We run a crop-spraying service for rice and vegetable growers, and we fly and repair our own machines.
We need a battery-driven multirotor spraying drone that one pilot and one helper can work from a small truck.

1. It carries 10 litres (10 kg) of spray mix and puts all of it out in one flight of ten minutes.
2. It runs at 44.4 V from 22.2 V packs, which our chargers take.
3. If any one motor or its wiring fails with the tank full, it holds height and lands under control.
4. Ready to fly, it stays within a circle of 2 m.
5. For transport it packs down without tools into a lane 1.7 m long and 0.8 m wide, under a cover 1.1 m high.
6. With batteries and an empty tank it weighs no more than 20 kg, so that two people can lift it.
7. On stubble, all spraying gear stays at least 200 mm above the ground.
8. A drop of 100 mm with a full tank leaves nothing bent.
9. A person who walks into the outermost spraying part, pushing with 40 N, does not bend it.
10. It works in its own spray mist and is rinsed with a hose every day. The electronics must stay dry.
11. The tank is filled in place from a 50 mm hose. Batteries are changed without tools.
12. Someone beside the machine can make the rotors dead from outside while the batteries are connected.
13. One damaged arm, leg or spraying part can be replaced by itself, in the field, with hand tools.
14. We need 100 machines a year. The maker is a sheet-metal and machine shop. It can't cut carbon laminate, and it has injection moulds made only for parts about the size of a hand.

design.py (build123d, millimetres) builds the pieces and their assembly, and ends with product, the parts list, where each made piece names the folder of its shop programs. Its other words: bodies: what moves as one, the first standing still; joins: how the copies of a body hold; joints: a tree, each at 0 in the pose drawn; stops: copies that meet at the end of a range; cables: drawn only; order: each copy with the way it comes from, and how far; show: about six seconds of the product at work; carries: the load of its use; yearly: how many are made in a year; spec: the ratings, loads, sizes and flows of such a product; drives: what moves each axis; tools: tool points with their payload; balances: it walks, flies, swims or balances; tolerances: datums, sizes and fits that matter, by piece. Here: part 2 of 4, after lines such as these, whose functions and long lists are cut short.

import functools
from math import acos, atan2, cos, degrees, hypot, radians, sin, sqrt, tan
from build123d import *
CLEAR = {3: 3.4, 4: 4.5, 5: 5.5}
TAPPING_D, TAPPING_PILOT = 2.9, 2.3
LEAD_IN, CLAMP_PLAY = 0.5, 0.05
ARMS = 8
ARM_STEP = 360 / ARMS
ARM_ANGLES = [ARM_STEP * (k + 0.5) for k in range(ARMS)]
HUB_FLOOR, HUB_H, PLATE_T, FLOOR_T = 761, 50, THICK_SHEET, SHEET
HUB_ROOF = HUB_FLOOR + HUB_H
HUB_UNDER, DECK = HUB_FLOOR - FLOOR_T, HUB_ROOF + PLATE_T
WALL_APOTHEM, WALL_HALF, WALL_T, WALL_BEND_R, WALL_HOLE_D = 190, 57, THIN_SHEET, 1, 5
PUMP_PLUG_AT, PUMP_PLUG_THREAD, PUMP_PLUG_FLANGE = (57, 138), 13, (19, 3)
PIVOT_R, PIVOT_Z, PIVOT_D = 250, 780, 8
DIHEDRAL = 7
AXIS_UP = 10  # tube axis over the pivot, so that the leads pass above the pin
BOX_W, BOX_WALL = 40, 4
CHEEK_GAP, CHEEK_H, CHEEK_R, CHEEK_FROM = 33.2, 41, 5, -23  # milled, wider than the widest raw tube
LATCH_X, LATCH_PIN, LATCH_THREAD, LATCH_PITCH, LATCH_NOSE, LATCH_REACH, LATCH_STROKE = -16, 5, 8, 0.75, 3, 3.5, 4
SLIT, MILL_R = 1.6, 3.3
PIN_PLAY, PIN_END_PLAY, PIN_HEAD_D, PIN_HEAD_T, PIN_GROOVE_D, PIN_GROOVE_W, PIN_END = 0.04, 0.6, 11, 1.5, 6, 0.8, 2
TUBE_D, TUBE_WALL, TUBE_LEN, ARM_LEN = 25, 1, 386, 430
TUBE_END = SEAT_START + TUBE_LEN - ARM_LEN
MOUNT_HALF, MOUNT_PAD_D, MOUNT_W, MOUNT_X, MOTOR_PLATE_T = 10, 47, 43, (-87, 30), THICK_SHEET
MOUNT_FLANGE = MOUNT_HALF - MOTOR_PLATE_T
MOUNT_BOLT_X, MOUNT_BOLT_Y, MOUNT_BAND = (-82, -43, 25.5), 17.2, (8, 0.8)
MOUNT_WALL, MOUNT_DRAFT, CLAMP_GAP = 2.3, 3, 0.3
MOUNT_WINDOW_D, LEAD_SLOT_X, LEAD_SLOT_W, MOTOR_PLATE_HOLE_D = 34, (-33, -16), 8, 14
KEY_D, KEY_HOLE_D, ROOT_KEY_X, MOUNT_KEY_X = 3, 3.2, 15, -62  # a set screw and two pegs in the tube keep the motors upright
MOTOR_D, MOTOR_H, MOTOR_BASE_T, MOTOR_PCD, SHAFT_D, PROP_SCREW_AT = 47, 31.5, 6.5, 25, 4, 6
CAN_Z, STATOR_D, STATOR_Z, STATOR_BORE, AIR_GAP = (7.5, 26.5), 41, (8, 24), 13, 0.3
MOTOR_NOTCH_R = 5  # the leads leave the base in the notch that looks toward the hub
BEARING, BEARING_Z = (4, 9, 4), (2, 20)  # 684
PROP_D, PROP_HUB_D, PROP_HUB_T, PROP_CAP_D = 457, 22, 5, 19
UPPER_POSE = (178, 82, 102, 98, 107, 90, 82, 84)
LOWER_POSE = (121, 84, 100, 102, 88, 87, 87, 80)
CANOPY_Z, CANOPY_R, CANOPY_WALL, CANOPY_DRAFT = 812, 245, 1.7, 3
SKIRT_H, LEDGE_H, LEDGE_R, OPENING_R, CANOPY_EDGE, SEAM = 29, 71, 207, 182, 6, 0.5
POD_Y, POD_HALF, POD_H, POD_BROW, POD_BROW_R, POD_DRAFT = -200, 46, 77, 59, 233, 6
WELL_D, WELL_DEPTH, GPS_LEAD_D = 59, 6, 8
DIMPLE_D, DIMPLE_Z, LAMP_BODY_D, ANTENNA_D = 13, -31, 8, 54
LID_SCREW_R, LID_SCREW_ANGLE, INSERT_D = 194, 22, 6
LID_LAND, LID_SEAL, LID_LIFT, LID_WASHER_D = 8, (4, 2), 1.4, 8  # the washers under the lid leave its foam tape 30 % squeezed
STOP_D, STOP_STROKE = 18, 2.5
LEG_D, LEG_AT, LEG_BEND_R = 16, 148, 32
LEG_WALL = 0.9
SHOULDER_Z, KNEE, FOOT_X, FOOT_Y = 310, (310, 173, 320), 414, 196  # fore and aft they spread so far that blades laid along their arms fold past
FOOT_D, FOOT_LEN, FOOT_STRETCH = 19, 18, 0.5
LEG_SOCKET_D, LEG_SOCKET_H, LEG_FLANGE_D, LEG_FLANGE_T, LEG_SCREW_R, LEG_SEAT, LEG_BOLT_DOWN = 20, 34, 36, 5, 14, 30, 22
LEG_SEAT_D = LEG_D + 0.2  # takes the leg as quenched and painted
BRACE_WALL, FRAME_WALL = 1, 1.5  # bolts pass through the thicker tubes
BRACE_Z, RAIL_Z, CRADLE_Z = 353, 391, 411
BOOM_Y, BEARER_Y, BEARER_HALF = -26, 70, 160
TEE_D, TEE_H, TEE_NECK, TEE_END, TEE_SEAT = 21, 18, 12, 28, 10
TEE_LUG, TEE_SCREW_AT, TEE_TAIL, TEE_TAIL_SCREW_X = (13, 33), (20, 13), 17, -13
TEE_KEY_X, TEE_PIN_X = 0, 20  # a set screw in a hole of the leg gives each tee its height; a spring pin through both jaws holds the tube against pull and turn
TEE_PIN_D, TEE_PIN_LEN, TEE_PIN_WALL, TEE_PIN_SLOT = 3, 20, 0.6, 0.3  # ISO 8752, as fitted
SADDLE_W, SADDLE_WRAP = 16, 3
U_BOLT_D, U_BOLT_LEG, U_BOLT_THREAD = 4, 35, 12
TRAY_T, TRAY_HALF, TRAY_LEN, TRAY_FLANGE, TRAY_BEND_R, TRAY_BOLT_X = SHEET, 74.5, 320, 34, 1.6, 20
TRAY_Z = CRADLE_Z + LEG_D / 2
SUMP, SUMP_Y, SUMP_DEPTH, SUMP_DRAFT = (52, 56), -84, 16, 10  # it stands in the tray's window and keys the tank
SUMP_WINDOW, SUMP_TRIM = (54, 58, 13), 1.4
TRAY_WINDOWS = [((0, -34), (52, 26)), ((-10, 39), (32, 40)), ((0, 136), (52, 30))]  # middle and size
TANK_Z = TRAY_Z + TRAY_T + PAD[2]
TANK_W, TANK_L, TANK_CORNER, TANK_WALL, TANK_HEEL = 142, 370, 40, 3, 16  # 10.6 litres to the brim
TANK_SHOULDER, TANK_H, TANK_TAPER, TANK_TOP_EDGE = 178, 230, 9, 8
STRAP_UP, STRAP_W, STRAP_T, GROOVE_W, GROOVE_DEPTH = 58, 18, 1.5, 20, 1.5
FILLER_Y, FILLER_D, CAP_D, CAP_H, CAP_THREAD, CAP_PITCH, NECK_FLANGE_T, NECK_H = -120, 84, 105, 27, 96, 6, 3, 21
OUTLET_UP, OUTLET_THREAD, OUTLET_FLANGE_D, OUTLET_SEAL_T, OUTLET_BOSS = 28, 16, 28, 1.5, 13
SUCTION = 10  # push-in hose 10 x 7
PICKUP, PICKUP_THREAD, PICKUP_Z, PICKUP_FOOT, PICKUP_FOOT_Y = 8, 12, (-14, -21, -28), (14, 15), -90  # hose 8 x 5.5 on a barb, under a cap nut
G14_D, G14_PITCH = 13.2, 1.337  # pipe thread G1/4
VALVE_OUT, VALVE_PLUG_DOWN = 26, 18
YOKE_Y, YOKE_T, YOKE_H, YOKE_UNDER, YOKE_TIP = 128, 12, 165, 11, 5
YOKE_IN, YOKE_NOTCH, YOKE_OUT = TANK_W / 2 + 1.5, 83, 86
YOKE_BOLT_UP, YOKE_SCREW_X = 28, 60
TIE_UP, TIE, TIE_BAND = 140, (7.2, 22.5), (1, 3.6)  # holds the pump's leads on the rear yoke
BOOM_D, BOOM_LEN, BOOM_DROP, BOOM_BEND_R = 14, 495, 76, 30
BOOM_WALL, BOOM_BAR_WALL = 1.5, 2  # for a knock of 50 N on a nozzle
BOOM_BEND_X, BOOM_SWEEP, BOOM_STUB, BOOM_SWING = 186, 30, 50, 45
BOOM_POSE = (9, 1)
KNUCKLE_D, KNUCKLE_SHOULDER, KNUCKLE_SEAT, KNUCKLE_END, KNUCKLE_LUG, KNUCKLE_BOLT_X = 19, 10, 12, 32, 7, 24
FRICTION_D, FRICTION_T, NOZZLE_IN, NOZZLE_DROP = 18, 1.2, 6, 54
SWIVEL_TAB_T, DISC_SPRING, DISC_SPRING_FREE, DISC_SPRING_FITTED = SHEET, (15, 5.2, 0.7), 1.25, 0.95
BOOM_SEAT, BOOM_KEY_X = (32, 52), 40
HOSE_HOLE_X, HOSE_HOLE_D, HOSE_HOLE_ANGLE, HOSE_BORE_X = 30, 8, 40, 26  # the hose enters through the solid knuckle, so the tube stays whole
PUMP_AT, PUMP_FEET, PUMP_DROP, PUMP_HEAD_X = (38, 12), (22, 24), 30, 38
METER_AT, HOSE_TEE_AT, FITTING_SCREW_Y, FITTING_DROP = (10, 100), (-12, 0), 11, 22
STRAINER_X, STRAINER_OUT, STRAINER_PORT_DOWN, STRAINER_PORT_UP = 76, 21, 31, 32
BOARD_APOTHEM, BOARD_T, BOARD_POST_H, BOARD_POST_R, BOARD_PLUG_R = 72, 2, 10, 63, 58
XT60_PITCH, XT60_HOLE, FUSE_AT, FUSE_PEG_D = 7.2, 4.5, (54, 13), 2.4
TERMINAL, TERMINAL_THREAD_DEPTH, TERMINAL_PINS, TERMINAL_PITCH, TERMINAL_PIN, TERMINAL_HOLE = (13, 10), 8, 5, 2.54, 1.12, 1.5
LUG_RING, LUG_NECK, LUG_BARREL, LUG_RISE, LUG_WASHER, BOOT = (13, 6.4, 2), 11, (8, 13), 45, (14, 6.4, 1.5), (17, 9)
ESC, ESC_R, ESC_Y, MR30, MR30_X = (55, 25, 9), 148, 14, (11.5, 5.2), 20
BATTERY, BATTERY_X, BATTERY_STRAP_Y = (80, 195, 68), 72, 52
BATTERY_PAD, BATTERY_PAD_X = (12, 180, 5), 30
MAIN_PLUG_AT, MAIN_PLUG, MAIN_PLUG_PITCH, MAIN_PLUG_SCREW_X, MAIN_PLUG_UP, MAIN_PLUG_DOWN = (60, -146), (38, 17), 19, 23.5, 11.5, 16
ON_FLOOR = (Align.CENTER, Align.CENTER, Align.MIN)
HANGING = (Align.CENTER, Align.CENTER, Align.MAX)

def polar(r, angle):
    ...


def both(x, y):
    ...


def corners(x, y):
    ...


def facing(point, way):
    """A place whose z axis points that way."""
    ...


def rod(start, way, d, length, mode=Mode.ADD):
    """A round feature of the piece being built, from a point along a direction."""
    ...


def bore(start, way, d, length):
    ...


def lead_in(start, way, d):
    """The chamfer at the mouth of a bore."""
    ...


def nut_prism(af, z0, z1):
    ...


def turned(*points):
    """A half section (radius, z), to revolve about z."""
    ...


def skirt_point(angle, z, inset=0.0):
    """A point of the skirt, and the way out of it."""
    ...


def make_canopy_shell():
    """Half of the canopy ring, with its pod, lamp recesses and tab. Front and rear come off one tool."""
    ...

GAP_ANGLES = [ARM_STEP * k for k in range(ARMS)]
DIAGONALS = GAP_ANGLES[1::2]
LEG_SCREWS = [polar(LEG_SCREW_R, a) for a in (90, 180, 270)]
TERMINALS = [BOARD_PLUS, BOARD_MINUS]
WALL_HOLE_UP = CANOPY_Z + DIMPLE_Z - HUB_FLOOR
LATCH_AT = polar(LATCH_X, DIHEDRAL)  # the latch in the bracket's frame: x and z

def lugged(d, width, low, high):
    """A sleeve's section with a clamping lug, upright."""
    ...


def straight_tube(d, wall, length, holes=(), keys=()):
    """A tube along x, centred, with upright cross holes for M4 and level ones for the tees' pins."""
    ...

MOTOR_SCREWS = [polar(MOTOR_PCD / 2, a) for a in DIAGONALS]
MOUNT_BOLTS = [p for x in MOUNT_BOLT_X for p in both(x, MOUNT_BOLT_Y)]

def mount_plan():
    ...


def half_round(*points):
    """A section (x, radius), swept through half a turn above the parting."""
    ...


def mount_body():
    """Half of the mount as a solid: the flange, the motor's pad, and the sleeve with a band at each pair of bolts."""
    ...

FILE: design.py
def make_mount_half():
    """Two of them lie between the motor plates; they meet at the head and squeeze the tube with their sleeves. The leads go in by the slot."""
    r, pad = TUBE_D / 2, MOUNT_PAD_D / 2 - MOUNT_WALL
    outer, between = MOUNT_W / 2 - MOUNT_WALL, MOUNT_BOLT_X[1] - MOUNT_BOLT_X[0] - 8
    with BuildPart() as rooms:
        with BuildSketch():
            with Locations((TUBE_END + 1, 0)):
                RectangleRounded(MOUNT_X[1] - MOUNT_WALL - TUBE_END - 1, 2 * outer, 2, align=(Align.MIN, Align.CENTER))
            with Locations(*both(sum(MOUNT_BOLT_X[:2]) / 2, (outer + r + MOUNT_WALL) / 2)):
                RectangleRounded(between, outer - r - MOUNT_WALL, 1.2)
        extrude(amount=MOUNT_FLANGE - MOUNT_WALL, taper=MOUNT_DRAFT)
        with BuildSketch():
            with Locations(*both(MOUNT_BOLT_X[1] + 3.5, (outer + r + MOUNT_WALL) / 2 - 0.4)):
                RectangleRounded(12, outer - r - MOUNT_WALL, 1.2, align=(Align.MIN, Align.CENTER))
        extrude(amount=MOUNT_FLANGE - MOUNT_WALL, taper=MOUNT_DRAFT)
        with BuildSketch():
            with Locations(*both(MOUNT_BOLT_X[2] + 2, MOUNT_BOLT_Y + 2)):
                RectangleRounded(11.4, 11.4, 3.7)
        extrude(amount=MOUNT_FLANGE, taper=-MOUNT_DRAFT, mode=Mode.SUBTRACT)
    with BuildPart() as mount:
        add(mount_body())
        add(rooms.part, mode=Mode.SUBTRACT)
        Cone(pad, pad - 0.35, MOUNT_FLANGE - MOUNT_WALL, align=ON_FLOOR, mode=Mode.SUBTRACT)
        add(half_round((MOUNT_X[0] - 1, r), (TUBE_END + 0.5, r), (TUBE_END + 0.6, r - 1), (TUBE_END + 4, r - 1), (3 - MOUNT_PAD_D / 2, 5.5)), mode=Mode.SUBTRACT)
        with Locations((MOUNT_KEY_X, 0, r + 0.5)):
            Cone(KEY_D / 2 - 0.05, KEY_D / 2, 2.5, align=HANGING)
        with Locations((TUBE_END + 6, 0, CLAMP_GAP)):
            Box(100, 100, 2, align=(Align.MAX, Align.CENTER, Align.MAX), mode=Mode.SUBTRACT)
        with Locations(*MOUNT_BOLTS):
            Hole(CLEAR[3] / 2)
        with BuildSketch(Plane.XY.offset(MOUNT_FLANGE)):
            Circle(MOUNT_WINDOW_D / 2)
        extrude(amount=-MOUNT_FLANGE, taper=-MOUNT_DRAFT, mode=Mode.SUBTRACT)
        with BuildSketch(Plane.XY.offset(r + MOUNT_WALL + 1)):
            RectangleRounded(-LEAD_SLOT_X[0], LEAD_SLOT_W, 3, align=(Align.MAX, Align.CENTER))
        extrude(amount=-r - MOUNT_WALL, taper=-1, mode=Mode.SUBTRACT)
    return mount.part


def make_motor_plate():
    """The motor is screwed to it metal on metal. Forked round the sleeve, it lies under all six bolts and spreads their load on the nylon"""
    fork = sqrt((TUBE_D / 2 + MOUNT_WALL + MOUNT_BAND[1]) ** 2 - MOUNT_FLANGE ** 2) + 0.3
    with BuildPart() as plate:
        with BuildSketch() as plan:
            add(mount_plan())
            Circle(MOUNT_PAD_D / 2)
            throat = [(MOUNT_X[0] - 1, fork), (TUBE_END + 4, fork), (LEAD_SLOT_X[1], LEAD_SLOT_W / 2)]
            Polygon(*[(x, -y) for x, y in throat], *throat[::-1], align=None, mode=Mode.SUBTRACT)
            fillet(plan.vertices().filter_by(lambda v: abs(v.Y) < fork + 0.1 and v.X < 0), 2)
            Circle(MOTOR_PLATE_HOLE_D / 2, mode=Mode.SUBTRACT)
            with Locations(*MOUNT_BOLTS, *MOTOR_SCREWS):
                Circle(CLEAR[3] / 2, mode=Mode.SUBTRACT)
        extrude(amount=MOTOR_PLATE_T)
    return plate.part


def make_propeller_cap():
    with BuildPart() as cap:
        Cylinder(PROP_CAP_D / 2, PLATE_T, align=ON_FLOOR)
        with Locations((-PROP_SCREW_AT, 0), (0, 0), (PROP_SCREW_AT, 0)):
            Hole(CLEAR[3] / 2)
    return cap.part


# ---------------------------------------------------------------- legs and cradle

LEG_TOP = HUB_UNDER - LEG_SOCKET_H + LEG_SEAT
FRAME_TUBE_LEN = 2 * (LEG_AT - TEE_SEAT) - 1
FRAME_KEYS = (TEE_PIN_X - LEG_AT, LEG_AT - TEE_PIN_X)
PUMP_SCREWS = [(PUMP_AT[0] + x, PUMP_AT[1] + y) for x, y in corners(*PUMP_FEET)]
FITTING_SCREWS = [(x, y + dy) for x, y in (METER_AT, HOSE_TEE_AT) for dy in (-FITTING_SCREW_Y, FITTING_SCREW_Y)]
TRAY_BOLTS = [(s * TRAY_BOLT_X, y) for y in (-LEG_AT, BEARER_Y) for s in (-1, 1)]
YOKE_SCREWS = corners(YOKE_SCREW_X, YOKE_Y)
U_BOLT_R = (BOOM_D + U_BOLT_D) / 2
RAIL_HOLES = (BOOM_Y - U_BOLT_R, BOOM_Y + U_BOLT_R, BEARER_Y)


def bent_tube(points, d, wall, radius):
    with BuildPart() as tube:
        with BuildLine() as path:
            FilletPolyline(*points, radius=radius)
        with BuildSketch(Plane(points[0], z_dir=Vector(points[1]) - Vector(points[0]))):
            Circle(d / 2)
            Circle(d / 2 - wall, mode=Mode.SUBTRACT)
        sweep(path=path.line)
    return tube.part


def leg_path(side):
    """Centre line of a front leg: side 1 right, -1 left. Turned half round, each is a rear leg of the other side."""
    return [(side * LEG_AT, -LEG_AT, LEG_TOP), (side * LEG_AT, -LEG_AT, SHOULDER_Z), (side * KNEE[0], -KNEE[1], KNEE[2]), (side * FOOT_X, -FOOT_Y, FOOT_D / 2)]


def leg_keys(side):
    """Height and way out of the holes for the tees' key screws: on the neutral axis at brace and bearer, on the side that a landing compresses at the rail."""
    return [(BRACE_Z, (0, -1, 0)), (RAIL_Z, (side, 0, 0)), (CRADLE_Z, (0, -1, 0))]


def make_leg(side):
    with BuildPart() as leg:
        add(bent_tube(leg_path(side), LEG_D, LEG_WALL, LEG_BEND_R))
        bore((side * LEG_AT - LEG_D, -LEG_AT, HUB_UNDER - LEG_BOLT_DOWN), (1, 0, 0), CLEAR[4], 2 * LEG_D)
        for z, out in leg_keys(side):
            bore((side * LEG_AT, -LEG_AT, z), out, KEY_HOLE_D, LEG_D)
    return leg.part


def make_leg_socket():
    """Hangs from z = 0, with +x away from the hub's centre."""
    with BuildPart() as socket:
        Cylinder(LEG_FLANGE_D / 2, LEG_FLANGE_T, align=HANGING)
        Cylinder(LEG_SOCKET_D / 2, LEG_SOCKET_H, align=HANGING)
        bore((0, 0, -LEG_SOCKET_H), (0, 0, 1), LEG_SEAT_D, LEG_SEAT)
        lead_in((0, 0, -LEG_SOCKET_H), (0, 0, 1), LEG_SEAT_D)
        Hole(6)
        with Locations(*LEG_SCREWS):
            Hole(1.5)
        for angle in (45, -45):  # one of the two cross holes takes the bolt, by the corner
            bore((*polar(-LEG_SOCKET_D, angle), -LEG_BOLT_DOWN), (*polar(1, angle), 0), CLEAR[4], 2 * LEG_SOCKET_D)
    return socket.part


def tee_section():
    return lugged(TEE_D, TEE_LUG[0], -TEE_LUG[1] / 2, TEE_LUG[1] / 2)


def tee_collar():
    with BuildSketch() as collar:
        add(lugged(TEE_D, TEE_LUG[0], 0, TEE_TAIL).rotate(Axis.Z, 90))
        Rectangle(TEE_NECK, TEE_D, align=(Align.MIN, Align.CENTER))
    return collar.sketch


TEE_SCREWS = [*both(*TEE_SCREW_AT), (TEE_TAIL_SCREW_X, 0)]


def make_tee_clamp():
    """The leg stands on z, the frame tube lies on +x. Each bore has its own slit: one screw closes the collar, two the socket."""
    seat = LEG_D + CLAMP_PLAY
    with BuildPart() as tee:
        extrude(tee_collar(), TEE_H / 2, both=True)
        extrude(Plane.YZ.offset(TEE_NECK) * tee_section(), TEE_END - TEE_NECK)
        Hole(seat / 2)
        bore((TEE_SEAT, 0, 0), (1, 0, 0), seat, TEE_END)
        lead_in((TEE_END, 0, 0), (-1, 0, 0), seat)
        for side in (-1, 1):
            lead_in((0, 0, side * TEE_H / 2), (0, 0, -side), seat)
        for x, side in ((TEE_SEAT + 1, Align.MIN), (0, Align.MAX)):
            with Locations((x, 0)):
                Box(TEE_END, SLIT, 40, align=(side, Align.CENTER, Align.CENTER), mode=Mode.SUBTRACT)
        for x, z in TEE_SCREWS:
            bore((x, 0, z), (0, 1, 0), CLEAR[3], TEE_D)
            bore((x, 0, z), (0, -1, 0), 3, TEE_D)
        bore((TEE_KEY_X, 0, 0), (0, 1, 0), KEY_D, TEE_D)
        bore((TEE_PIN_X, -TEE_D, 0), (0, 1, 0), TEE_PIN_D, 2 * TEE_D)
    return tee.part


def make_brace():
    return straight_tube(LEG_D, BRACE_WALL, FRAME_TUBE_LEN, keys=FRAME_KEYS)


def make_rail():
    return straight_tube(LEG_D, FRAME_WALL, FRAME_TUBE_LEN, RAIL_HOLES, FRAME_KEYS)


def make_front_bearer():
    return straight_tube(LEG_D, FRAME_WALL, FRAME_TUBE_LEN, (-TRAY_BOLT_X, TRAY_BOLT_X), FRAME_KEYS)


def make_rear_bearer():
    return straight_tube(LEG_D, FRAME_WALL, 2 * BEARER_HALF, (-LEG_AT, -TRAY_BOLT_X, TRAY_BOLT_X, LEG_AT))


def make_saddle(upper_d, bolts=(0,)):
    """Lies between a rail (along y, at z = 0) and the tube that crosses it."""
    rise, length = CRADLE_Z - RAIL_Z, max(SADDLE_W, 2 * max(bolts) + 10)
    low, high = LEG_D / 2 - SADDLE_WRAP, rise - upper_d / 2 + SADDLE_WRAP
    with BuildPart() as saddle:
        with BuildSketch(Plane.XY.offset(low)):
            RectangleRounded(SADDLE_W, length, 2)
            with Locations(*[(0, y) for y in bolts]):
                Circle(CLEAR[4] / 2 + 0.1, mode=Mode.SUBTRACT)
        extrude(amount=high - low)
        bore((0, -length, 0), (0, 1, 0), LEG_D, 2 * length)
        bore((-SADDLE_W, 0, rise), (1, 0, 0), upper_d, 2 * SADDLE_W)
    return saddle.part


def make_u_bolt():
    """Clamps the boom bar, which lies on x, so that the bar has no hole where it bends most"""
    with BuildPart() as bolt:
        with BuildLine(Plane.YZ) as path:
            bow = CenterArc((0, 0), U_BOLT_R, 0, 180)
            Line((U_BOLT_R, -U_BOLT_LEG), bow @ 0)
            Line(bow @ 1, (-U_BOLT_R, -U_BOLT_LEG))
        with BuildSketch(Plane((0, U_BOLT_R, -U_BOLT_LEG))):
            Circle(U_BOLT_D / 2)
        sweep(path=path.line)
    return bolt.part


def make_tray():
    """A channel under the tank; pump, flow meter and hose tee hang from it"""
    with BuildPart() as tray:
        for half, z, radius, mode in ((TRAY_HALF + TRAY_T, 0, TRAY_BEND_R + TRAY_T, Mode.ADD), (TRAY_HALF, TRAY_T, TRAY_BEND_R, Mode.SUBTRACT)):
            with BuildSketch(Plane.XZ) as section:
                with Locations((0, z)):
                    Rectangle(2 * half, TRAY_FLANGE, align=(Align.CENTER, Align.MIN))
                fillet(section.vertices().group_by(Axis.Y)[0], radius)
            extrude(amount=TRAY_LEN / 2, both=True, mode=mode)
        with Locations(*TRAY_BOLTS):
            Hole(CLEAR[4] / 2)
        with Locations(*PUMP_SCREWS, *FITTING_SCREWS, *YOKE_SCREWS):
            Hole(CLEAR[3] / 2)
        with BuildSketch():
            with Locations((0, SUMP_Y)):
                RectangleRounded(*SUMP_WINDOW)
            for middle, size in TRAY_WINDOWS:
                with Locations(middle):
                    RectangleRounded(*size, 6)
        extrude(amount=TRAY_T, mode=Mode.SUBTRACT)
        for y in (-YOKE_Y, YOKE_Y):
            bore((-2 * TRAY_HALF, y, YOKE_BOLT_UP), (1, 0, 0), CLEAR[3], 4 * TRAY_HALF)
    return tray.part


def make_tank_yoke():
    """Passes under the tray, whose underside is z = 0, and stands up on both sides of the tank; the strap lies in its notches."""
    flange, step, strap = TRAY_HALF + TRAY_T, TRAY_FLANGE + 1, TANK_Z - TRAY_Z + STRAP_UP
    low, high = strap - GROOVE_W / 2, strap + GROOVE_W / 2
    with BuildPart() as yoke:
        with BuildSketch(Plane.XZ) as profile:
            Polygon((0, -YOKE_UNDER), (YOKE_OUT, -YOKE_UNDER), (YOKE_OUT, low - 3), (YOKE_NOTCH, low), (YOKE_NOTCH, high), (YOKE_NOTCH + 2, high + 1),
                    (YOKE_IN + YOKE_TIP, YOKE_H), (YOKE_IN, YOKE_H), (YOKE_IN, step), (flange, step), (flange, 0), (0, 0), align=None)
            fillet(profile.vertices().sort_by_distance((YOKE_OUT, -YOKE_UNDER, 0))[0], 8)
            fillet([profile.vertices().sort_by_distance((flange, 0, 0))[0], *profile.vertices().group_by(Axis.Y)[-1]], 2)
            mirror(about=Plane.YZ)
        extrude(amount=YOKE_T / 2, both=True)
        bore((-YOKE_OUT, 0, YOKE_BOLT_UP), (1, 0, 0), CLEAR[3], 2 * YOKE_OUT)
        for x in (-YOKE_SCREW_X, YOKE_SCREW_X):
            bore((x, 0, 0), (0, 0, -1), TAPPING_PILOT, YOKE_UNDER)
    return yoke.part


def make_pad(size):
    with BuildPart() as pad:
        with BuildSketch():
            RectangleRounded(size[0], size[1], 3)
        extrude(amount=size[2])
    return pad.part


# ---------------------------------------------------------------- booms

def boom_bar_path(stub=BOOM_STUB - KNUCKLE_SEAT):
    """The bar under the tank: its left end is swept forward, its right end back."""
    x, y = polar(stub, BOOM_SWEEP)
    return [(-BOOM_BEND_X - x, -y, 0), (-BOOM_BEND_X, 0, 0), (BOOM_BEND_X, 0, 0), (BOOM_BEND_X + x, y, 0)]


def make_boom_bar():
    ends = boom_bar_path(BOOM_STUB - KNUCKLE_BOLT_X)
    with BuildPart() as bar:
        add(bent_tube(boom_bar_path(), BOOM_D, BOOM_BAR_WALL, BOOM_BEND_R))
        with Locations(ends[0], ends[-1]):
            Hole(CLEAR[3] / 2)
    return bar.part


def boom_path():
    return [(BOOM_SEAT[0], 0, 0), (BOOM_LEN, 0, 0), (BOOM_LEN, 0, -BOOM_DROP)]


def make_boom():
    with BuildPart() as boom:
        add(bent_tube(boom_path(), BOOM_D, BOOM_WALL, BOOM_BEND_R))
        with Locations((BOOM_KEY_X, 0)):
            Hole(KEY_HOLE_D / 2)
    return boom.part


def knuckle_plan(length):
    """The lug: its two flats meet the other knuckle's shoulder at the ends of the swing."""
    r, half = KNUCKLE_SHOULDER, KNUCKLE_D / 2 + 1
    start = polar(r, 180 - BOOM_SWING)
    end = (start[0] + (half - start[1]) * tan(radians(BOOM_SWING)), half)
    nose = polar(r - 0.3, 180 - BOOM_SWING + 10)
    with BuildSketch() as plan:
        with BuildLine():
            ThreePointArc(nose, (0.3 - r, 0), (nose[0], -nose[1]))
            Polyline(nose, start, end, (length, half), (length, -half), (end[0], -half), (start[0], -start[1]), (nose[0], -nose[1]))
        make_face()
    return plan.sketch


def knuckle_blank(seat, end):
    """Half of the boom's swivel, which stands on z, with the tube's seat on +x."""
    with BuildPart() as knuckle:
        rod((-KNUCKLE_SHOULDER, 0, 0), (1, 0, 0), KNUCKLE_D, KNUCKLE_SHOULDER + end)
        extrude(knuckle_plan(end), KNUCKLE_D, both=True, mode=Mode.INTERSECT)
        for z, align in ((FRICTION_T / 2, Align.MAX), (KNUCKLE_LUG, Align.MIN)):
            with Locations((KNUCKLE_SHOULDER, 0, z)):
                Box(30, 30, 30, align=(Align.MAX, Align.CENTER, align), mode=Mode.SUBTRACT)
        bore((seat, 0, 0), (1, 0, 0), BOOM_D + 0.1, end)
        lead_in((end, 0, 0), (-1, 0, 0), BOOM_D + 0.1)
    return knuckle.part


def make_knuckle():
    """The fixed half, upside down on the bar. The swivel's bolt is screwed tight into it, and so can't turn."""
    with BuildPart() as knuckle:
        add(knuckle_blank(KNUCKLE_SEAT, KNUCKLE_END))
        Hole(2.5)
        with Locations((KNUCKLE_BOLT_X, 0)):
            Hole(CLEAR[3] / 2)
    return knuckle.part


def make_boom_knuckle():
    """The half that swings. Two short screws key the boom and leave its bore to the hose."""
    with BuildPart() as knuckle:
        add(knuckle_blank(*BOOM_SEAT))
        Hole(2.55)
        bore((HOSE_BORE_X, 0, 0), (1, 0, 0), BOOM_D - 2 * BOOM_WALL, BOOM_SEAT[0])
        bore((HOSE_HOLE_X, 0, 0), (*polar(-1, HOSE_HOLE_ANGLE), 0), HOSE_HOLE_D, 2 * BOOM_D)
        with Locations((BOOM_KEY_X, 0)):
            Hole(KEY_D / 2)
    return knuckle.part


def make_swivel_tab():
    """Lies under the wing nut's spring. Its straight edge meets the fixed knuckle's shoulder, so that the boom can't turn the nut"""
    with BuildPart() as tab:
        with BuildSketch():
            Circle(FRICTION_D / 2)
            Rectangle(KNUCKLE_SHOULDER - 0.2, FRICTION_D, align=(Align.MAX, Align.CENTER))
            Circle(2.6, mode=Mode.SUBTRACT)
        extrude(amount=SWIVEL_TAB_T)
    return tab.part


# ---------------------------------------------------------------- bought parts

@functools.cache
def make_screw(kind, d, length):
    """ISO 4762 cap screw, ISO 7380 button head or pan-head tapping screw; the head bears on z = 0."""
    across, high, key = {("cap", 3): (5.5, 3, 2.5), ("cap", 4): (7, 4, 3), ("cap", 5): (8.5, 5, 4), ("cap", 6): (10, 6, 5),
                         ("button", 3): (5.7, 1.65, 2), ("button", 4): (7.6, 2.2, 2.5), ("tapping", TAPPING_D): (5.5, 2.4, 2)}[kind, d]
    rim, crown = (0.9 * high, 0.45 * across) if kind == "cap" else (0.3 * high, 0.27 * across)
    with BuildPart() as screw:
        revolve(turned((0, -length), (0.38 * d, -length), (d / 2, 0.12 * d - length), (d / 2, 0), (across / 2, 0), (across / 2, rim), (crown, high), (0, high)), Axis.Z)
        add(nut_prism(key, 0.45 * high, high), mode=Mode.SUBTRACT)
    return screw.part


def make_lock_nut(d):
    """ISO 10511."""
    af, hexagon, high = {3: (5.5, 2.4, 4), 4: (7, 3.2, 5)}[d]
    with BuildPart() as nut:
        add(nut_prism(af, 0, hexagon))
        Cylinder(0.46 * af, high, align=ON_FLOOR)
        Hole(d / 2)
    return nut.part


def make_wing_nut():
    """M5 with a nylon insert; its wings are two bows of wire."""
    with BuildPart() as nut:
        Cone(5, 4.5, 6.5, align=ON_FLOOR)
        with BuildLine(Plane.XZ) as bow:
            FilletPolyline((3.5, 2.5), (16, 6), (14, 14), (2.5, 13), (3.5, 5), radius=2.5)
        with BuildSketch(Plane(bow.line @ 0, z_dir=bow.line % 0)):
            Circle(0.9)
        mirror(sweep(path=bow.line), Plane.YZ)
        bore((0, 0, 0), (0, 0, 1), 5, 9.5)
    return nut.part


def make_disc_spring():
    """Drawn free; the wing nut presses it down."""
    outside, inside, thick = DISC_SPRING
    with BuildPart() as spring:
        revolve(turned((outside / 2, 0), (outside / 2, thick), (inside / 2, DISC_SPRING_FREE), (inside / 2, DISC_SPRING_FREE - thick)), Axis.Z)
    return spring.part


def make_ring(outside, inside, high):
    with BuildPart() as ring:
        Cylinder(outside / 2, high, align=ON_FLOOR)
        Hole(inside / 2)
    return ring.part


def make_set_screw(length):
    """ISO 4026 M3; its top is z = 0."""
    with BuildPart() as screw:
        Cylinder(KEY_D / 2, length, align=HANGING)
        chamfer(screw.edges().sort_by(Axis.Z)[0], 0.35)
        add(nut_prism(1.5, -0.4 * length, 0), mode=Mode.SUBTRACT)
    return screw.part


def make_tee_pin():
    """A slotted spring pin on z, centred."""
    with BuildPart() as pin:
        Cylinder(TEE_PIN_D / 2, TEE_PIN_LEN)
        chamfer(pin.edges().filter_by(GeomType.CIRCLE), TEE_PIN_WALL / 2)
        Hole(TEE_PIN_D / 2 - TEE_PIN_WALL)
        Box(TEE_PIN_D, TEE_PIN_SLOT, TEE_PIN_LEN, align=(Align.MIN, Align.CENTER, Align.CENTER), mode=Mode.SUBTRACT)
    return pin.part


def make_grommet(hole, sheet, wall=None):
    """Sits in a sheet that lies on z = 0; hole: a diameter, or the sides and corner radius of a window. Without a wall it is a blind plug."""
    with BuildPart() as grommet:
        for z, high, lip in ((-1, 1, 1.25), (0, sheet, 0.12), (sheet, 1, 1.25)):
            with BuildSketch(Plane.XY.offset(z)):
                for grow, mode in [(lip, Mode.ADD)] + ([(-wall, Mode.SUBTRACT)] if wall else []):
                    if isinstance(hole, tuple):
                        RectangleRounded(hole[0] + 2 * grow, hole[1] + 2 * grow, hole[2] + grow, mode=mode)
                    else:
                        Circle(hole / 2 + grow, mode=mode)
            extrude(amount=high)
    return grommet.part


def make_tube_plug():
    """Its head lies on z = 0."""
    with BuildPart() as plug:
        Cone(LEG_D / 2, LEG_D / 2 - 1, 2, align=ON_FLOOR)
        Cylinder(LEG_D / 2 - FRAME_WALL + 0.04, 8, align=HANGING)
    return plug.part


def make_e_clip():
    """DIN 6799 size 6, open toward +x."""
    with BuildPart() as clip:
        add(make_ring(12, PIN_GROOVE_D, 0.7))
        Box(7, 5.26, 2, align=(Align.MIN, Align.CENTER, Align.CENTER), mode=Mode.SUBTRACT)
    return clip.part


def make_motor_base():
    with BuildPart() as base:
        Cylinder(MOTOR_D / 2 - 1, MOTOR_BASE_T, align=ON_FLOOR)
        with PolarLocations(MOTOR_D / 2, 4):
            Cylinder(MOTOR_NOTCH_R, MOTOR_BASE_T, align=ON_FLOOR, mode=Mode.SUBTRACT)
        Cylinder(STATOR_BORE / 2, STATOR_Z[1], align=ON_FLOOR)
        Hole(3.8)
        bore((0, 0, 0), (0, 0, 1), BEARING[1], BEARING_Z[0] + BEARING[2])
        bore((0, 0, BEARING_Z[1]), (0, 0, 1), BEARING[1], BEARING[2])
        with Locations(*MOTOR_SCREWS):
            Hole(1.5)
    return base.part


def make_motor_stator():
    """The wound stack: 18 teeth."""
    with BuildPart() as stator:
        with BuildSketch(Plane.XY.offset(STATOR_Z[0])):
            Circle(STATOR_D / 2)
            Circle(STATOR_BORE / 2, mode=Mode.SUBTRACT)
            with PolarLocations(STATOR_D / 2, 18):
                Rectangle(16, 1.4, mode=Mode.SUBTRACT)
        extrude(amount=STATOR_Z[1] - STATOR_Z[0])
    return stator.part


def make_motor_can():
    """The steel ring with its magnets."""
    with BuildPart() as can:
        rod((0, 0, CAN_Z[0]), (0, 0, 1), MOTOR_D, CAN_Z[1] - CAN_Z[0])
        Hole(STATOR_D / 2 + AIR_GAP)
    return can.part


def make_motor_bell():
    """The spoked cap with the shaft and its retaining ring."""
    shaft, seat, rim = SHAFT_D / 2 - 0.02, STATOR_Z[1] + 0.1, CAN_Z[1]
    with BuildPart() as bell:
        revolve(turned((0, 0.6), (3.2, 0.6), (3.2, BEARING_Z[0] - 0.1), (shaft, BEARING_Z[0] - 0.1), (shaft, seat), (3, seat), (3, seat + 0.3), (9.5, seat + 0.3),
                       (11, rim + 2), (20.8, rim), (MOTOR_D / 2, rim), (MOTOR_D / 2, rim + 1.5), (11, rim + 4), (11, MOTOR_H),
                       (shaft, MOTOR_H), (shaft, MOTOR_H + 3), (0, MOTOR_H + 3)), Axis.Z)
        with PolarLocations(16.5, 6, start_angle=30):
            Hole(4.6)
        with Locations((-PROP_SCREW_AT, 0), (PROP_SCREW_AT, 0)):
            Hole(1.5)
    return bell.part


def make_plunger_body():
    """Index plunger M8 x 0.75 for thin walls; z = 0 is the bracket's side"""
    with BuildPart() as body:
        rod((0, 0, -LATCH_NOSE), (0, 0, 1), LATCH_THREAD, LATCH_NOSE + 12)
        add(nut_prism(10, 0, 5))
        Hole(LATCH_PIN / 2)
        bore((0, 0, 0), (0, 0, 1), 6.6, LATCH_STROKE + 1)
    return body.part


def make_plunger_pin():
    with BuildPart() as pin:
        rod((0, 0, (CHEEK_GAP - BOX_W) / 2 - LATCH_REACH), (0, 0, 1), LATCH_PIN - 0.05, 20)
        chamfer(pin.edges().sort_by(Axis.Z)[0], 0.5)
        rod((0, 0, 0), (0, 0, 1), 6.4, 1)
        revolve(turned((0, 12), (4.5, 12), (4.5, 16), (8, 18), (8, 21), (6, 22), (0, 22)), Axis.Z)
    return pin.part


def make_box(size, edge=2, sockets=()):
    """An electronic unit's case, with a row of sockets in each end named by the sign of y."""
    with BuildPart() as case:
        with BuildSketch():
            RectangleRounded(size[0], size[1], edge + 1)
        extrude(amount=size[2])
        chamfer(case.edges().group_by(Axis.Z)[-1], edge / 2)
        for end in sockets:
            with Locations((0, end * size[1] / 2, size[2] / 2)):
                with GridLocations(11, 1, int(size[0] // 13), 1):
                    Box(9, 6, 5, mode=Mode.SUBTRACT)
    return case.part


def mr30_plan(grow):
    """Its chamfered end is the key."""
    with BuildSketch() as plan:
        Rectangle(MR30[0] + 2 * grow, MR30[1] + 2 * grow)
        chamfer(plan.vertices().group_by(Axis.X)[0], 1.5 + 0.6 * grow)
    return plan.sketch


def make_speed_controller():
    """Potted; its MR30 socket stands upright at the outer end."""
    with BuildPart() as esc:
        add(make_box(ESC))
        with Locations((-6, 0, ESC[2])):
            with GridLocations(1, 4, 1, 5):
                Box(ESC[0] - 20, 2, 4, mode=Mode.SUBTRACT)
        for grow, mode in ((0, Mode.ADD), (-0.8, Mode.SUBTRACT)):
            extrude(Pos(MR30_X, 0, ESC[2]) * mr30_plan(grow), 6, mode=mode)
    return esc.part


def make_motor_plug():
    """MR30; z = 0 is the socket's rim."""
    with BuildPart() as plug:
        extrude(mr30_plan(0), 11)
        extrude(mr30_plan(-0.77), -5)
    return plug.part


def make_battery():
    with BuildPart() as pack:
        with BuildSketch(Plane.XZ):
            RectangleRounded(BATTERY[0], BATTERY[2], 4, align=(Align.CENTER, Align.MIN))
        extrude(amount=BATTERY[1] / 2, both=True)
    return pack.part


def make_battery_strap():
    """Round the pack and through the deck, whose underside is z = 0."""
    with BuildPart() as strap:
        with BuildSketch(Plane.XZ) as loop:
            Rectangle(BATTERY[0], PLATE_T + BATTERY_PAD[2] + BATTERY[2], align=(Align.CENTER, Align.MIN))
            fillet(loop.vertices().group_by(Axis.Y)[-1], 4)
            inside = loop.sketch_local
            offset(amount=STRAP_T)
            add(inside, mode=Mode.SUBTRACT)
        extrude(amount=STRAP_W / 2, both=True)
    return strap.part


def make_battery_socket():
    """QS10 panel socket, put in from below: its flange hangs under z = 0, and its leads leave sideways."""
    with BuildPart() as socket:
        with BuildSketch():
            RectangleRounded(2 * MAIN_PLUG_SCREW_X + 9, MAIN_PLUG[1] + 3, 4)
            with Locations((-MAIN_PLUG_SCREW_X, 0), (MAIN_PLUG_SCREW_X, 0)):
                Circle(1.5, mode=Mode.SUBTRACT)
        extrude(amount=-5)
        with BuildSketch(Plane.XY.offset(-MAIN_PLUG_DOWN)):
            RectangleRounded(*MAIN_PLUG, 1.5)
        extrude(amount=MAIN_PLUG_DOWN + MAIN_PLUG_UP)
        with Locations((0, 0, MAIN_PLUG_UP)):
            Box(MAIN_PLUG[0] - 4, MAIN_PLUG[1] - 4, 9, align=HANGING, mode=Mode.SUBTRACT)
    return socket.part


def make_battery_plug():
    with BuildPart() as plug:
        add(make_box((*MAIN_PLUG, 16), 1))
        Box(MAIN_PLUG[0] - 3.94, MAIN_PLUG[1] - 3.94, 8, align=HANGING)
    return plug.part


def make_arm_plug():
    """A mated XT60 pair, upright on the board; its chamfered end is the key."""
    with BuildPart() as plug:
        with BuildSketch() as plan:
            Rectangle(8, 15.6)
            chamfer(plan.vertices().group_by(Axis.Y)[0], 2.5)
        extrude(amount=20)
        with Locations(*both(0, XT60_PITCH / 2)):
            Cylinder(XT60_HOLE / 2 - 0.1, BOARD_T + 1, align=HANGING)
    return plug.part


LUG_MOUTH = Plane((LUG_NECK, 0, LUG_BARREL[0] / 2), z_dir=Vector(1, 0, 0).rotate(Axis.Y, -LUG_RISE)).location * Pos(0, 0, LUG_BARREL[1])


def make_ring_lug():
    """Crimp lug for an M6 bolt; its barrel rises toward +x"""
    with BuildPart() as lug:
        add(make_ring(*LUG_RING))
        with Locations((LUG_RING[0] / 2 - 2, 0)):
            Box(LUG_NECK - 1.5, LUG_BARREL[0] - 1.5, LUG_RING[2], align=(Align.MIN, Align.CENTER, Align.MIN))
        with Locations(LUG_MOUTH):
            Cylinder(LUG_BARREL[0] / 2, LUG_BARREL[1] + 0.5, align=HANGING)
            Cylinder(LUG_BARREL[0] / 2 - 0.6, LUG_BARREL[1] - 3, align=HANGING, mode=Mode.SUBTRACT)
    return lug.part


def make_terminal():
    """A brass block whose square pins bite with their edges into the plated holes at z = 0; the bolt clamps the lug on the block alone."""
    with BuildPart() as terminal:
        Box(TERMINAL[0], TERMINAL[0], TERMINAL[1], align=ON_FLOOR)
        with GridLocations(TERMINAL_PITCH, TERMINAL_PITCH, TERMINAL_PINS, TERMINAL_PINS):
            Box(TERMINAL_PIN, TERMINAL_PIN, BOARD_T + 1, align=HANGING)
        bore((0, 0, TERMINAL[1]), (0, 0, -1), 6, TERMINAL_THREAD_DEPTH)
    return terminal.part


def make_terminal_boot():
    """Stands on the lug, over the washer, and grips the bolt's head."""
    with BuildPart() as boot:
        Cylinder(BOOT[0] / 2, BOOT[1], align=ON_FLOOR)
        fillet(boot.edges().sort_by(Axis.Z)[-1], 3)
        bore((0, 0, 0), (0, 0, 1), LUG_WASHER[0] + 0.4, LUG_WASHER[2] + 0.5)
        bore((0, 0, 0), (0, 0, 1), 9.7, LUG_WASHER[2] + 6.2)
    return boot.part


def make_pump_socket():
    """Sealed panel socket; its flange lies under z = 0."""
    with BuildPart() as socket:
        Cylinder(PUMP_PLUG_FLANGE[0] / 2, PUMP_PLUG_FLANGE[1], align=HANGING)
        rod((0, 0, -12), (0, 0, 1), PUMP_PLUG_THREAD, 22)
    return socket.part


def make_pump_plug():
    """Hangs from z = 0 by its coupling ring."""
    with BuildPart() as plug:
        revolve(turned((0, -36), (4.5, -36), (7, -30), (7, -12), (9, -12), (9, 0), (0, 0)), Axis.Z)
        bore((0, 0, 0), (0, 0, -1), PUMP_PLUG_THREAD, 8)
    return plug.part


def make_cable_tie():
    with BuildPart() as tie:
        with BuildSketch():
            RectangleRounded(TIE[0] + 2 * TIE_BAND[0], TIE[1] + 2 * TIE_BAND[0], TIE_BAND[0])
            with Locations((0, TIE[1] / 2 + 2)):
                Rectangle(5, 4)
            Rectangle(*TIE, mode=Mode.SUBTRACT)
        extrude(amount=TIE_BAND[1])
    return tie.part


def make_antenna():
    with BuildPart() as puck:
        with BuildSketch(Plane.XZ):
            with BuildLine():
                dome = ThreePointArc((ANTENNA_D / 2, 7), (ANTENNA_D / 4, 12.5), (0, 14))
                Polyline(dome @ 1, (0, 0), (ANTENNA_D / 2 - 2, 0), (ANTENNA_D / 2, 2), dome @ 0)
            make_face()
        revolve(axis=Axis.Z)
        bore((0, 0, 0), (0, 0, 1), GPS_LEAD_D + 4, 1.2)
    return puck.part


def make_status_lamp():
    """Its lens lies in the tab's round hole, on the nose block at z = 0."""
    with BuildPart() as lamp:
        Cylinder(DIMPLE_D / 2 - 0.3, 1, align=ON_FLOOR)
        Cylinder(LAMP_BODY_D / 2, 12, align=HANGING)
    return lamp.part


def make_stop_switch():
    """Sealed latching switch, in the rear nose block as the lamp is in the front one"""
    with BuildPart() as switch:
        add(make_status_lamp())
        bore((0, 0, 1), (0, 0, -1), 5, 7 + STOP_STROKE)
    return switch.part


def make_stop_button():
    with BuildPart() as button:
        low = 1 + STOP_STROKE
        revolve(turned((0, -6), (2.47, -6), (2.47, low), (DIMPLE_D / 2 - 1, low), (DIMPLE_D / 2 - 1, low + 1.5), (STOP_D / 2, low + 1.5), (STOP_D / 2, low + 4), (STOP_D / 4, low + 6.5), (0, low + 7)), Axis.Z)
    return button.part


def make_lid_insert():
    """Pressed up into the ledge, whose underside is z = 0."""
    with BuildPart() as insert:
        Cylinder(INSERT_D / 2 + 0.04, CANOPY_WALL, align=ON_FLOOR)
        Cylinder(4.5, 4, align=HANGING)
        Hole(2)
    return insert.part

def make_thumb_screw(across, top, high):
    with BuildPart() as screw:
        Cone(across / 2, top / 2, high, align=ON_FLOOR)
        Cylinder(2, 10, align=HANGING)
    return screw.part


def make_foot():
    """Drawn unstretched."""
    grip = (LEG_D - FOOT_STRETCH) / 2
    with BuildPart() as foot:
        with BuildSketch(Plane.XZ):
            with BuildLine():
                sole = CenterArc((0, 0), FOOT_D / 2, -90, 90)
                Polyline(sole @ 1, (FOOT_D / 2, FOOT_LEN), (grip, FOOT_LEN), (grip, 0), (0, 0), sole @ 0)
            make_face()
        revolve(axis=Axis.Z)
    return foot.part


def make_tank_strap():
    """Lies in the tank's groove at both ends and passes outside the yokes."""
    r, cx, cy, post = TANK_CORNER - GROOVE_DEPTH, TANK_W / 2 - TANK_CORNER, TANK_L / 2 - TANK_CORNER, (YOKE_NOTCH, YOKE_Y + YOKE_T / 2)
    normal = atan2(post[1] - cy, post[0] - cx) + acos(r / hypot(post[0] - cx, post[1] - cy))
    x = cx + r * tan(radians(45) - normal / 2)
    side = [(x, -cy - r), (post[0], -post[1]), post, (x, cy + r)]
    with BuildPart() as strap:
        with BuildSketch() as loop:
            Polygon(*side, *[(-a, -b) for a, b in side], align=None)
            fillet(loop.vertices().filter_by(lambda v: abs(v.Y) > cy), r)
            inside = loop.sketch_local
            offset(amount=STRAP_T)
            add(inside, mode=Mode.SUBTRACT)
        extrude(amount=STRAP_W / 2, both=True)
    return strap.part


def make_hold_down_strap():
    """Over the tank and under the tray, whose underside is z = 0"""
    floor, flange = TANK_Z - TRAY_Z, TRAY_HALF + TRAY_T
    top = TANK_W / 2 - (TANK_H - TANK_SHOULDER) * tan(radians(TANK_TAPER))
    side = [(flange, 0), (flange, TRAY_FLANGE), (TANK_W / 2, floor + TANK_SHOULDER), (top, floor + TANK_H)]
    with BuildPart() as strap:
        with BuildSketch(Plane.XZ) as loop:
            Polygon(*side, *[(-x, z) for x, z in side[::-1]], align=None)
            fillet(loop.vertices().group_by(Axis.Y)[-1], TANK_TOP_EDGE)
            fillet(loop.vertices().group_by(Axis.Y)[0], TRAY_BEND_R + TRAY_T)
            inside = loop.sketch_local
            offset(amount=STRAP_T, kind=Kind.INTERSECTION)
            add(inside, mode=Mode.SUBTRACT)
        extrude(amount=STRAP_W / 2, both=True)
    return strap.part


def make_filler_neck():
    with BuildPart() as neck:
        Cylinder(CAP_THREAD / 2 + 2, NECK_FLANGE_T, align=ON_FLOOR)
        Cylinder(CAP_THREAD / 2, NECK_H, align=ON_FLOOR)
        Cylinder(FILLER_D / 2 - 0.5, 5, align=HANGING)
        Hole(FILLER_D / 2 - 3)
    return neck.part


CAP_RIM = NECK_FLANGE_T + 2


def make_filler_cap():
    with BuildPart() as cap:
        rod((0, 0, CAP_RIM), (0, 0, 1), CAP_D, CAP_H)
        fillet(cap.edges().sort_by(Axis.Z)[-1], 2)
        bore((0, 0, 0), (0, 0, 1), CAP_THREAD, NECK_H)
        bore((0, 0, NECK_H + 2), (0, 0, 1), CAP_D - 7, CAP_H)
        Hole(2)
    return cap.part


def make_cap_vent():
    """The cap's black top, dished round its breather."""
    top, floor, r = CAP_RIM + CAP_H, NECK_H + 2, CAP_D / 2 - 3.5
    with BuildPart() as vent:
        revolve(turned((1, floor), (r, floor), (r, top), (36, top), (33, floor + 3), (13, floor + 3), (11, top - 1), (1, top - 1)), Axis.Z)
    return vent.part


def make_outlet():
    """Brass bulkhead fitting; z points out of the tank, whose skin is z = 0. Its inner end is a barb for the pickup hose."""
    shoulder, neck, tip = PICKUP_Z
    with BuildPart() as outlet:
        rod((0, 0, shoulder), (0, 0, 1), OUTLET_THREAD, OUTLET_SEAL_T - shoulder)
        revolve(turned((0, tip), (2.8, tip), (3.4, tip + 2.5), (3, tip + 2.5), (3, neck), (PICKUP_THREAD / 2, neck), (PICKUP_THREAD / 2, shoulder), (0, shoulder)), Axis.Z)
        rod((0, 0, OUTLET_SEAL_T), (0, 0, 1), OUTLET_FLANGE_D, 3)
        add(nut_prism(17, OUTLET_SEAL_T, OUTLET_BOSS))
        Hole(2.5)
        bore((0, 0, shoulder), (0, 0, 1), 8, OUTLET_BOSS - shoulder)
        bore((0, 0, OUTLET_BOSS), (0, 0, -1), G14_D, 10)
    return outlet.part


def make_pickup_nut():
    """Squeezes the hose on the barb. Hose, nut and foot are fitted on the bench, and pass through the tank's hole"""
    shoulder, neck, tip = PICKUP_Z
    with BuildPart() as nut:
        rod((0, 0, shoulder - 1), (0, 0, -1), OUTLET_THREAD - 1, shoulder - tip - 1)
        bore((0, 0, shoulder), (0, 0, -1), PICKUP, shoulder - tip)
        bore((0, 0, shoulder), (0, 0, -1), PICKUP_THREAD, shoulder - neck + 1)
    return nut.part


def make_pickup_foot():
    """A slotted weight that keeps the hose's end on the floor of the sump"""
    with BuildPart() as foot:
        add(make_ring(PICKUP_FOOT[0], 5, PICKUP_FOOT[1]))
        bore((0, 0, PICKUP_FOOT[1]), (0, 0, -1), PICKUP, 8)
        with PolarLocations(PICKUP_FOOT[0] / 4, 4):
            Box(PICKUP_FOOT[0] / 2, 3, 2.5, align=ON_FLOOR, mode=Mode.SUBTRACT)
    return foot.part


def make_thin_nut(af, d, high):
    with BuildPart() as nut:
        add(nut_prism(af, 0, high))
        Hole(d / 2)
    return nut.part


def make_valve_body():
    """Angle valve: its G1/4 stub points to +y, its push-in socket down."""
    with BuildPart() as valve:
        revolve(turned((0, 8), (5, 8), (8, 4), (8, -4), (11, -10), (11, -26), (7, -34), (7, -52), (0, -52)), Axis.Z)
        rod((0, 0, 0), (0, 1, 0), G14_D, VALVE_OUT - OUTLET_BOSS + 8)
        rod((0, 0, 0), (0, 1, 0), 15, VALVE_OUT - OUTLET_BOSS)
        rod((-12, 0, -VALVE_PLUG_DOWN), (1, 0, 0), 15, 24)
        bore((0, -3, 0), (0, 1, 0), 6, VALVE_OUT)
        bore((0, 0, 0), (0, 0, -1), 6, 52)
        bore((0, 0, -52), (0, 0, 1), SUCTION, 14)
        bore((-12, 0, -VALVE_PLUG_DOWN), (1, 0, 0), 11, 24)
    return valve.part


def make_valve_plug():
    with BuildPart() as plug:
        rod((-12, 0, 0), (1, 0, 0), 10.96, 24)
        rod((12, 0, 0), (1, 0, 0), 13, 1.5)
        rod((-12, 0, 0), (-1, 0, 0), 13, 3)
        with Locations((-16, 0, 0)):
            Box(4, 4, 24)
        Hole(3)
    return plug.part


def make_strainer():
    """In-line strainer, whose clip lies round the front brace on the x axis."""
    with BuildPart() as strainer:
        with Locations((0, -STRAINER_OUT, 0)):
            add(revolve(turned((0, -36), (9, -36), (12, -32), (12, -19), (9, -16), (9, 10), (5, 14), (5, 22), (8, 26), (8, 38), (4, 42), (0, 42)), Axis.Z, mode=Mode.PRIVATE))
        rod((-6, 0, 0), (1, 0, 0), LEG_D + 5, 12)
        Box(10, STRAINER_OUT - 5, 10, align=(Align.CENTER, Align.MAX, Align.CENTER))
        bore((-6, 0, 0), (1, 0, 0), LEG_D, 12)
        rod((0, -STRAINER_OUT, STRAINER_PORT_UP), (0, 1, 0), 10, 14)
        bore((0, -STRAINER_OUT, STRAINER_PORT_UP), (0, 1, 0), 6, 14)
        bore((0, -STRAINER_OUT, -STRAINER_PORT_DOWN), (0, 0, 1), 7, STRAINER_PORT_DOWN + STRAINER_PORT_UP + 4)
        bore((0, -STRAINER_OUT, 3 - STRAINER_PORT_DOWN), (1, 0, 0), 8, 15)
    return strainer.part


def make_elbow():
    """Push-in elbow: its stem points to -x, its socket down."""
    with BuildPart() as elbow:
        rod((0, 0, 7), (0, 0, -1), 14, 26)
        rod((0, 0, -16), (0, 0, -1), 17, 3)
        rod((0, 0, 0), (-1, 0, 0), 8, 14)
        rod((0, 0, 0), (1, 0, 0), 9, 12)
        bore((0, 0, 3), (0, 0, -1), 6, 30)
        bore((0, 0, -19), (0, 0, 1), SUCTION, 13)
        bore((0, 0, 0), (-1, 0, 0), 5.5, 14)
    return elbow.part


def make_pump_body():
    """Hangs by its foot from z = 0: the diaphragm head with both ports, and the motor's stator"""
    with BuildPart() as pump:
        with BuildSketch():
            RectangleRounded(2 * PUMP_FEET[0] + 10, 2 * PUMP_FEET[1] + 10, 5)
        extrude(amount=-5)
        with BuildSketch(Plane.YZ.offset(PUMP_HEAD_X - 24)):
            with Locations((0, -PUMP_DROP)):
                RectangleRounded(40, 52, 9)
        extrude(amount=48)
        rod((PUMP_HEAD_X - 24, 0, -PUMP_DROP), (-1, 0, 0), 44, 14)
        rod((0, 0, -PUMP_DROP), (-1, 0, 0), 35, 22)
        rod((PUMP_HEAD_X, -34, -PUMP_DROP), (0, 1, 0), 12, 68)
        bore((PUMP_HEAD_X, -34, -PUMP_DROP), (0, 1, 0), 6, 68)
        bore((-22, 0, -PUMP_DROP), (1, 0, 0), 6, 40)
        bore((8, 0, -PUMP_DROP), (1, 0, 0), 14, 10)
        for x, y in corners(*PUMP_FEET):
            bore((x, y, 0), (0, 0, -1), 3, 5)
    return pump.part


def make_pump_rotor():
    """Can, shaft and eccentric, on the x axis."""
    with BuildPart() as rotor:
        rod((-1, 0, 0), (-1, 0, 0), 42, 25)
        bore((-1, 0, 0), (-1, 0, 0), 35.6, 21.1)
        rod((-23, 0, 0), (1, 0, 0), 5.96, 34)
        rod((8.1, 0, 1.2), (1, 0, 0), 10, 8)
    return rotor.part


def make_fitting(body_d, ports):
    """Flow meter or hose tee: a foot with two tapped holes under z = 0, and push-in ports for 6 mm hose"""
    with BuildPart() as fitting:
        with BuildSketch():
            SlotCenterToCenter(2 * FITTING_SCREW_Y, 10, rotation=90)
        extrude(amount=-5)
        rod((0, 0, -1), (0, 0, -1), 12, FITTING_DROP)
        rod((0, 0, -FITTING_DROP - 8), (0, 0, 1), body_d, 16)
        for angle in ports:
            rod((0, 0, -FITTING_DROP), (*polar(1, angle), 0), 12, body_d / 2 + 12)
        for angle in ports:
            bore((0, 0, -FITTING_DROP), (*polar(1, angle), 0), 6, body_d / 2 + 12)
        for x, y in both(0, FITTING_SCREW_Y):
            bore((x, y, 0), (0, 0, -1), 3, 5)
    return fitting.part


def make_nozzle_body():
    """Clamps the boom's end, which is z = 0; the check valve's cap looks toward the hub."""
    with BuildPart() as nozzle:
        revolve(turned((0, -24), (8, -24), (11, -20), (11, -2), (13, 0), (9, 6), (9, 14), (0, 14)), Axis.Z)
        with Locations((-13, 0, 11)):
            Box(12, 5, 3)
        rod((-NOZZLE_IN, 0, -18), (0, 0, -1), 18, NOZZLE_DROP - 18)
        rod((-NOZZLE_IN, 0, -33), (-1, 0, 0), 15, 12)
        rod((-NOZZLE_IN - 11, 0, -33), (-1, 0, 0), 24, 16)
        fillet(nozzle.edges().sort_by(Axis.X)[0], 4)
        bore((0, 0, 0), (0, 0, 1), BOOM_D, 14)
        bore((0, 0, 0), (0, 0, -1), 6, 22)
        bore((-NOZZLE_IN, 0, -19), (0, 0, -1), 8, NOZZLE_DROP)
    return nozzle.part


def make_nozzle_cap():
    """Cap nut with its filter and flat-fan tip, under z = 0."""
    with BuildPart() as cap:
        revolve(turned((0.6, -26), (2, -26), (2.5, -18), (8, -16), (13, -8), (13, 2), (11, 6), (9, 6), (9, 0), (4, 0), (0.6, -16)), Axis.Z)
    return cap.part


# ---------------------------------------------------------------- places

FLIP = Rot(180, 0, 0)
ROOTS = [Rot(0, 0, a) * Pos(PIVOT_R, 0, PIVOT_Z) for a in ARM_ANGLES]
ARM_FRAMES = [root * Rot(0, -DIHEDRAL, 0) for root in ROOTS]
MOUNTS = [arm * Pos(ARM_LEN, 0, AXIS_UP) for arm in ARM_FRAMES]
SIDES = [mount * side for mount in MOUNTS for side in (Location(), FLIP)]  # upper, then lower, arm by arm
MOTORS = [side * Pos(0, 0, MOUNT_HALF) for side in SIDES]
POSES = [a for pair in zip(UPPER_POSE, LOWER_POSE) for a in pair]
ROTORS = [motor * Rot(0, 0, -a if k % 2 else a) for k, (motor, a) in enumerate(zip(MOTORS, POSES))]
PROPELLERS = [rotor * Pos(0, 0, MOTOR_H + PROP_HUB_T / 2) * (FLIP if k % 2 else Location()) for k, rotor in enumerate(ROTORS)]
HANDS = [1 if (k // 2 + k) % 2 == 0 else -1 for k in range(2 * ARMS)]  # neighbours and the two of a pair turn opposite ways
LATCHES = [root * facing((LATCH_AT[0], s * BOX_W / 2, LATCH_AT[1]), (0, s, 0)) for root, s in zip(ROOTS, (1, -1) * 4)]
PINS = [root * Plane((0, -BOX_W / 2, 0), x_dir=(-1, 0, 0), z_dir=(0, 1, 0)).location for root in ROOTS]
SHELLS = [Rot(0, 0, a) * Pos(0, 0, CANOPY_Z) for a in (0, 180)]
LEG_SOCKETS = [Rot(0, 0, a) * Pos(hypot(LEG_AT, LEG_AT), 0, HUB_UNDER) for a in DIAGONALS]
LEG_BOLTS = [facing((x, y, HUB_UNDER - LEG_BOLT_DOWN), (x, 0, 0)) for x, y in corners(LEG_AT, LEG_AT)]
FEET = [Rot(0, 0, a) * facing(leg_path(s)[3], Vector(leg_path(s)[2]) - Vector(leg_path(s)[3])) for s in (1, -1) for a in (0, 180)]
BRACES = [Pos(0, y, BRACE_Z) for y in (-LEG_AT, LEG_AT)]
RAILS = [Pos(x, 0, RAIL_Z) * Rot(0, 0, 90) for x in (-LEG_AT, LEG_AT)]
FRONT_BEARER = Pos(0, -LEG_AT, CRADLE_Z)
TEES = [tube * Plane((s * LEG_AT, 0, 0), x_dir=(-s, 0, 0), z_dir=(0, 0, -s * out)).location  # screw heads outward
        for tube, out in zip([*BRACES, *RAILS, FRONT_BEARER], (-1, 1, 1, -1, -1)) for s in (-1, 1)]
BOOM_CROSSINGS, BEARER_CROSSINGS = ([(x, y) for x in (-LEG_AT, LEG_AT)] for y in (BOOM_Y, BEARER_Y))
YOKE_BOLTS = [facing((x, y, TRAY_Z + YOKE_BOLT_UP), (-x, 0, 0)) for x, y in corners(TRAY_HALF, YOKE_Y)]
FILLER = Pos(0, FILLER_Y, TANK_Z + TANK_H)
OUTLET = Pos(0, -TANK_L / 2, TANK_Z + OUTLET_UP) * Rot(90, 0, 0)
VALVE = Pos(0, -TANK_L / 2 - VALVE_OUT, TANK_Z + OUTLET_UP)
STRAINER = Pos(STRAINER_X, -LEG_AT, BRACE_Z)
ELBOW = STRAINER * Pos(19, -STRAINER_OUT, 3 - STRAINER_PORT_DOWN)
PUMP = Pos(*PUMP_AT, TRAY_Z)
SWIVELS = [Pos(0, BOOM_Y, CRADLE_Z) * Rot(0, 0, a) * Pos(boom_bar_path(BOOM_STUB)[-1]) * Rot(0, 0, BOOM_SWEEP) for a in (180, 0)]  # left, right
BOOMS = [swivel * Rot(0, 0, a) for swivel, a in zip(SWIVELS, BOOM_POSE)]
KNUCKLE_BOLTS = [swivel * Pos(-KNUCKLE_BOLT_X, 0) for swivel in SWIVELS]
BOOM_KEYS = [boom * side * Pos(BOOM_KEY_X, 0, KNUCKLE_D / 2) for boom in BOOMS for side in (Location(), FLIP)]
SWIVEL_SPRING_Z = KNUCKLE_LUG + SWIVEL_TAB_T
HOSE_INLETS = [boom * facing((HOSE_HOLE_X, 0, 0), (*polar(-1, HOSE_HOLE_ANGLE), 0)) for boom in BOOMS]
NOZZLES = [boom * Pos(BOOM_LEN, 0, -BOOM_DROP) for boom in BOOMS]
BOARD_Z = HUB_UNDER + BOARD_POST_H
LUGS = [Pos(x, y, BOARD_Z + BOARD_T + TERMINAL[1]) * Rot(0, 0, -90) for x, y in TERMINALS]
ESCS = [Rot(0, 0, a + s * ARM_STEP / 2) * Pos(ESC_R, -s * ESC_Y, HUB_FLOOR) for a in ARM_ANGLES for s in (1, -1)]  # under the deck's windows
MOTOR_PLUGS = [esc * Pos(MR30_X, 0, ESC[2] + 6) for esc in ESCS]
WALLS = [Rot(0, 0, a) * Pos(WALL_APOTHEM, 0, HUB_FLOOR) for a in GAP_ANGLES]
WALL_HOLES = [wall * facing((0, 0, WALL_HOLE_UP), (1, 0, 0)) for wall in WALLS]
LEAD_WALLS = (2, 6)  # behind the two tabs
PLAIN_WALLS = [k for k in range(ARMS) if k not in LEAD_WALLS]
PUMP_PLUG = Pos(*PUMP_PLUG_AT, HUB_UNDER)
TAB_HOLES = [half * facing(*skirt_point(-90, DIMPLE_Z, CANOPY_WALL)) for half in SHELLS]
PACKS = [Pos(s * BATTERY_X, 0, DECK) for s in (-1, 1)]
SOCKETS = [Pos(s * MAIN_PLUG_AT[0], MAIN_PLUG_AT[1], HUB_ROOF) for s in (-1, 1)]
LEDGE_Z = CANOPY_Z + LEDGE_H
LID_Z, WELL_Z = LEDGE_Z + LID_LIFT, CANOPY_Z + POD_H - WELL_DEPTH


def upright(points, z):
    return [Pos(x, y, z) for x, y in points]


def inverted(points, z):
    return [Pos(x, y, z) * FLIP for x, y in points]


if __name__ == "__main__":
    short_screw, clamp_screw, tapping_screw = make_screw("button", 3, 6), make_screw("cap", 3, 12), make_screw("tapping", TAPPING_D, 9.5)
    nut_m3, nut_m4, bolt_m4 = make_lock_nut(3), make_lock_nut(4), make_screw("button", 4, 25)
    longer_screw, shell = make_screw("button", 3, 8), make_canopy_shell()
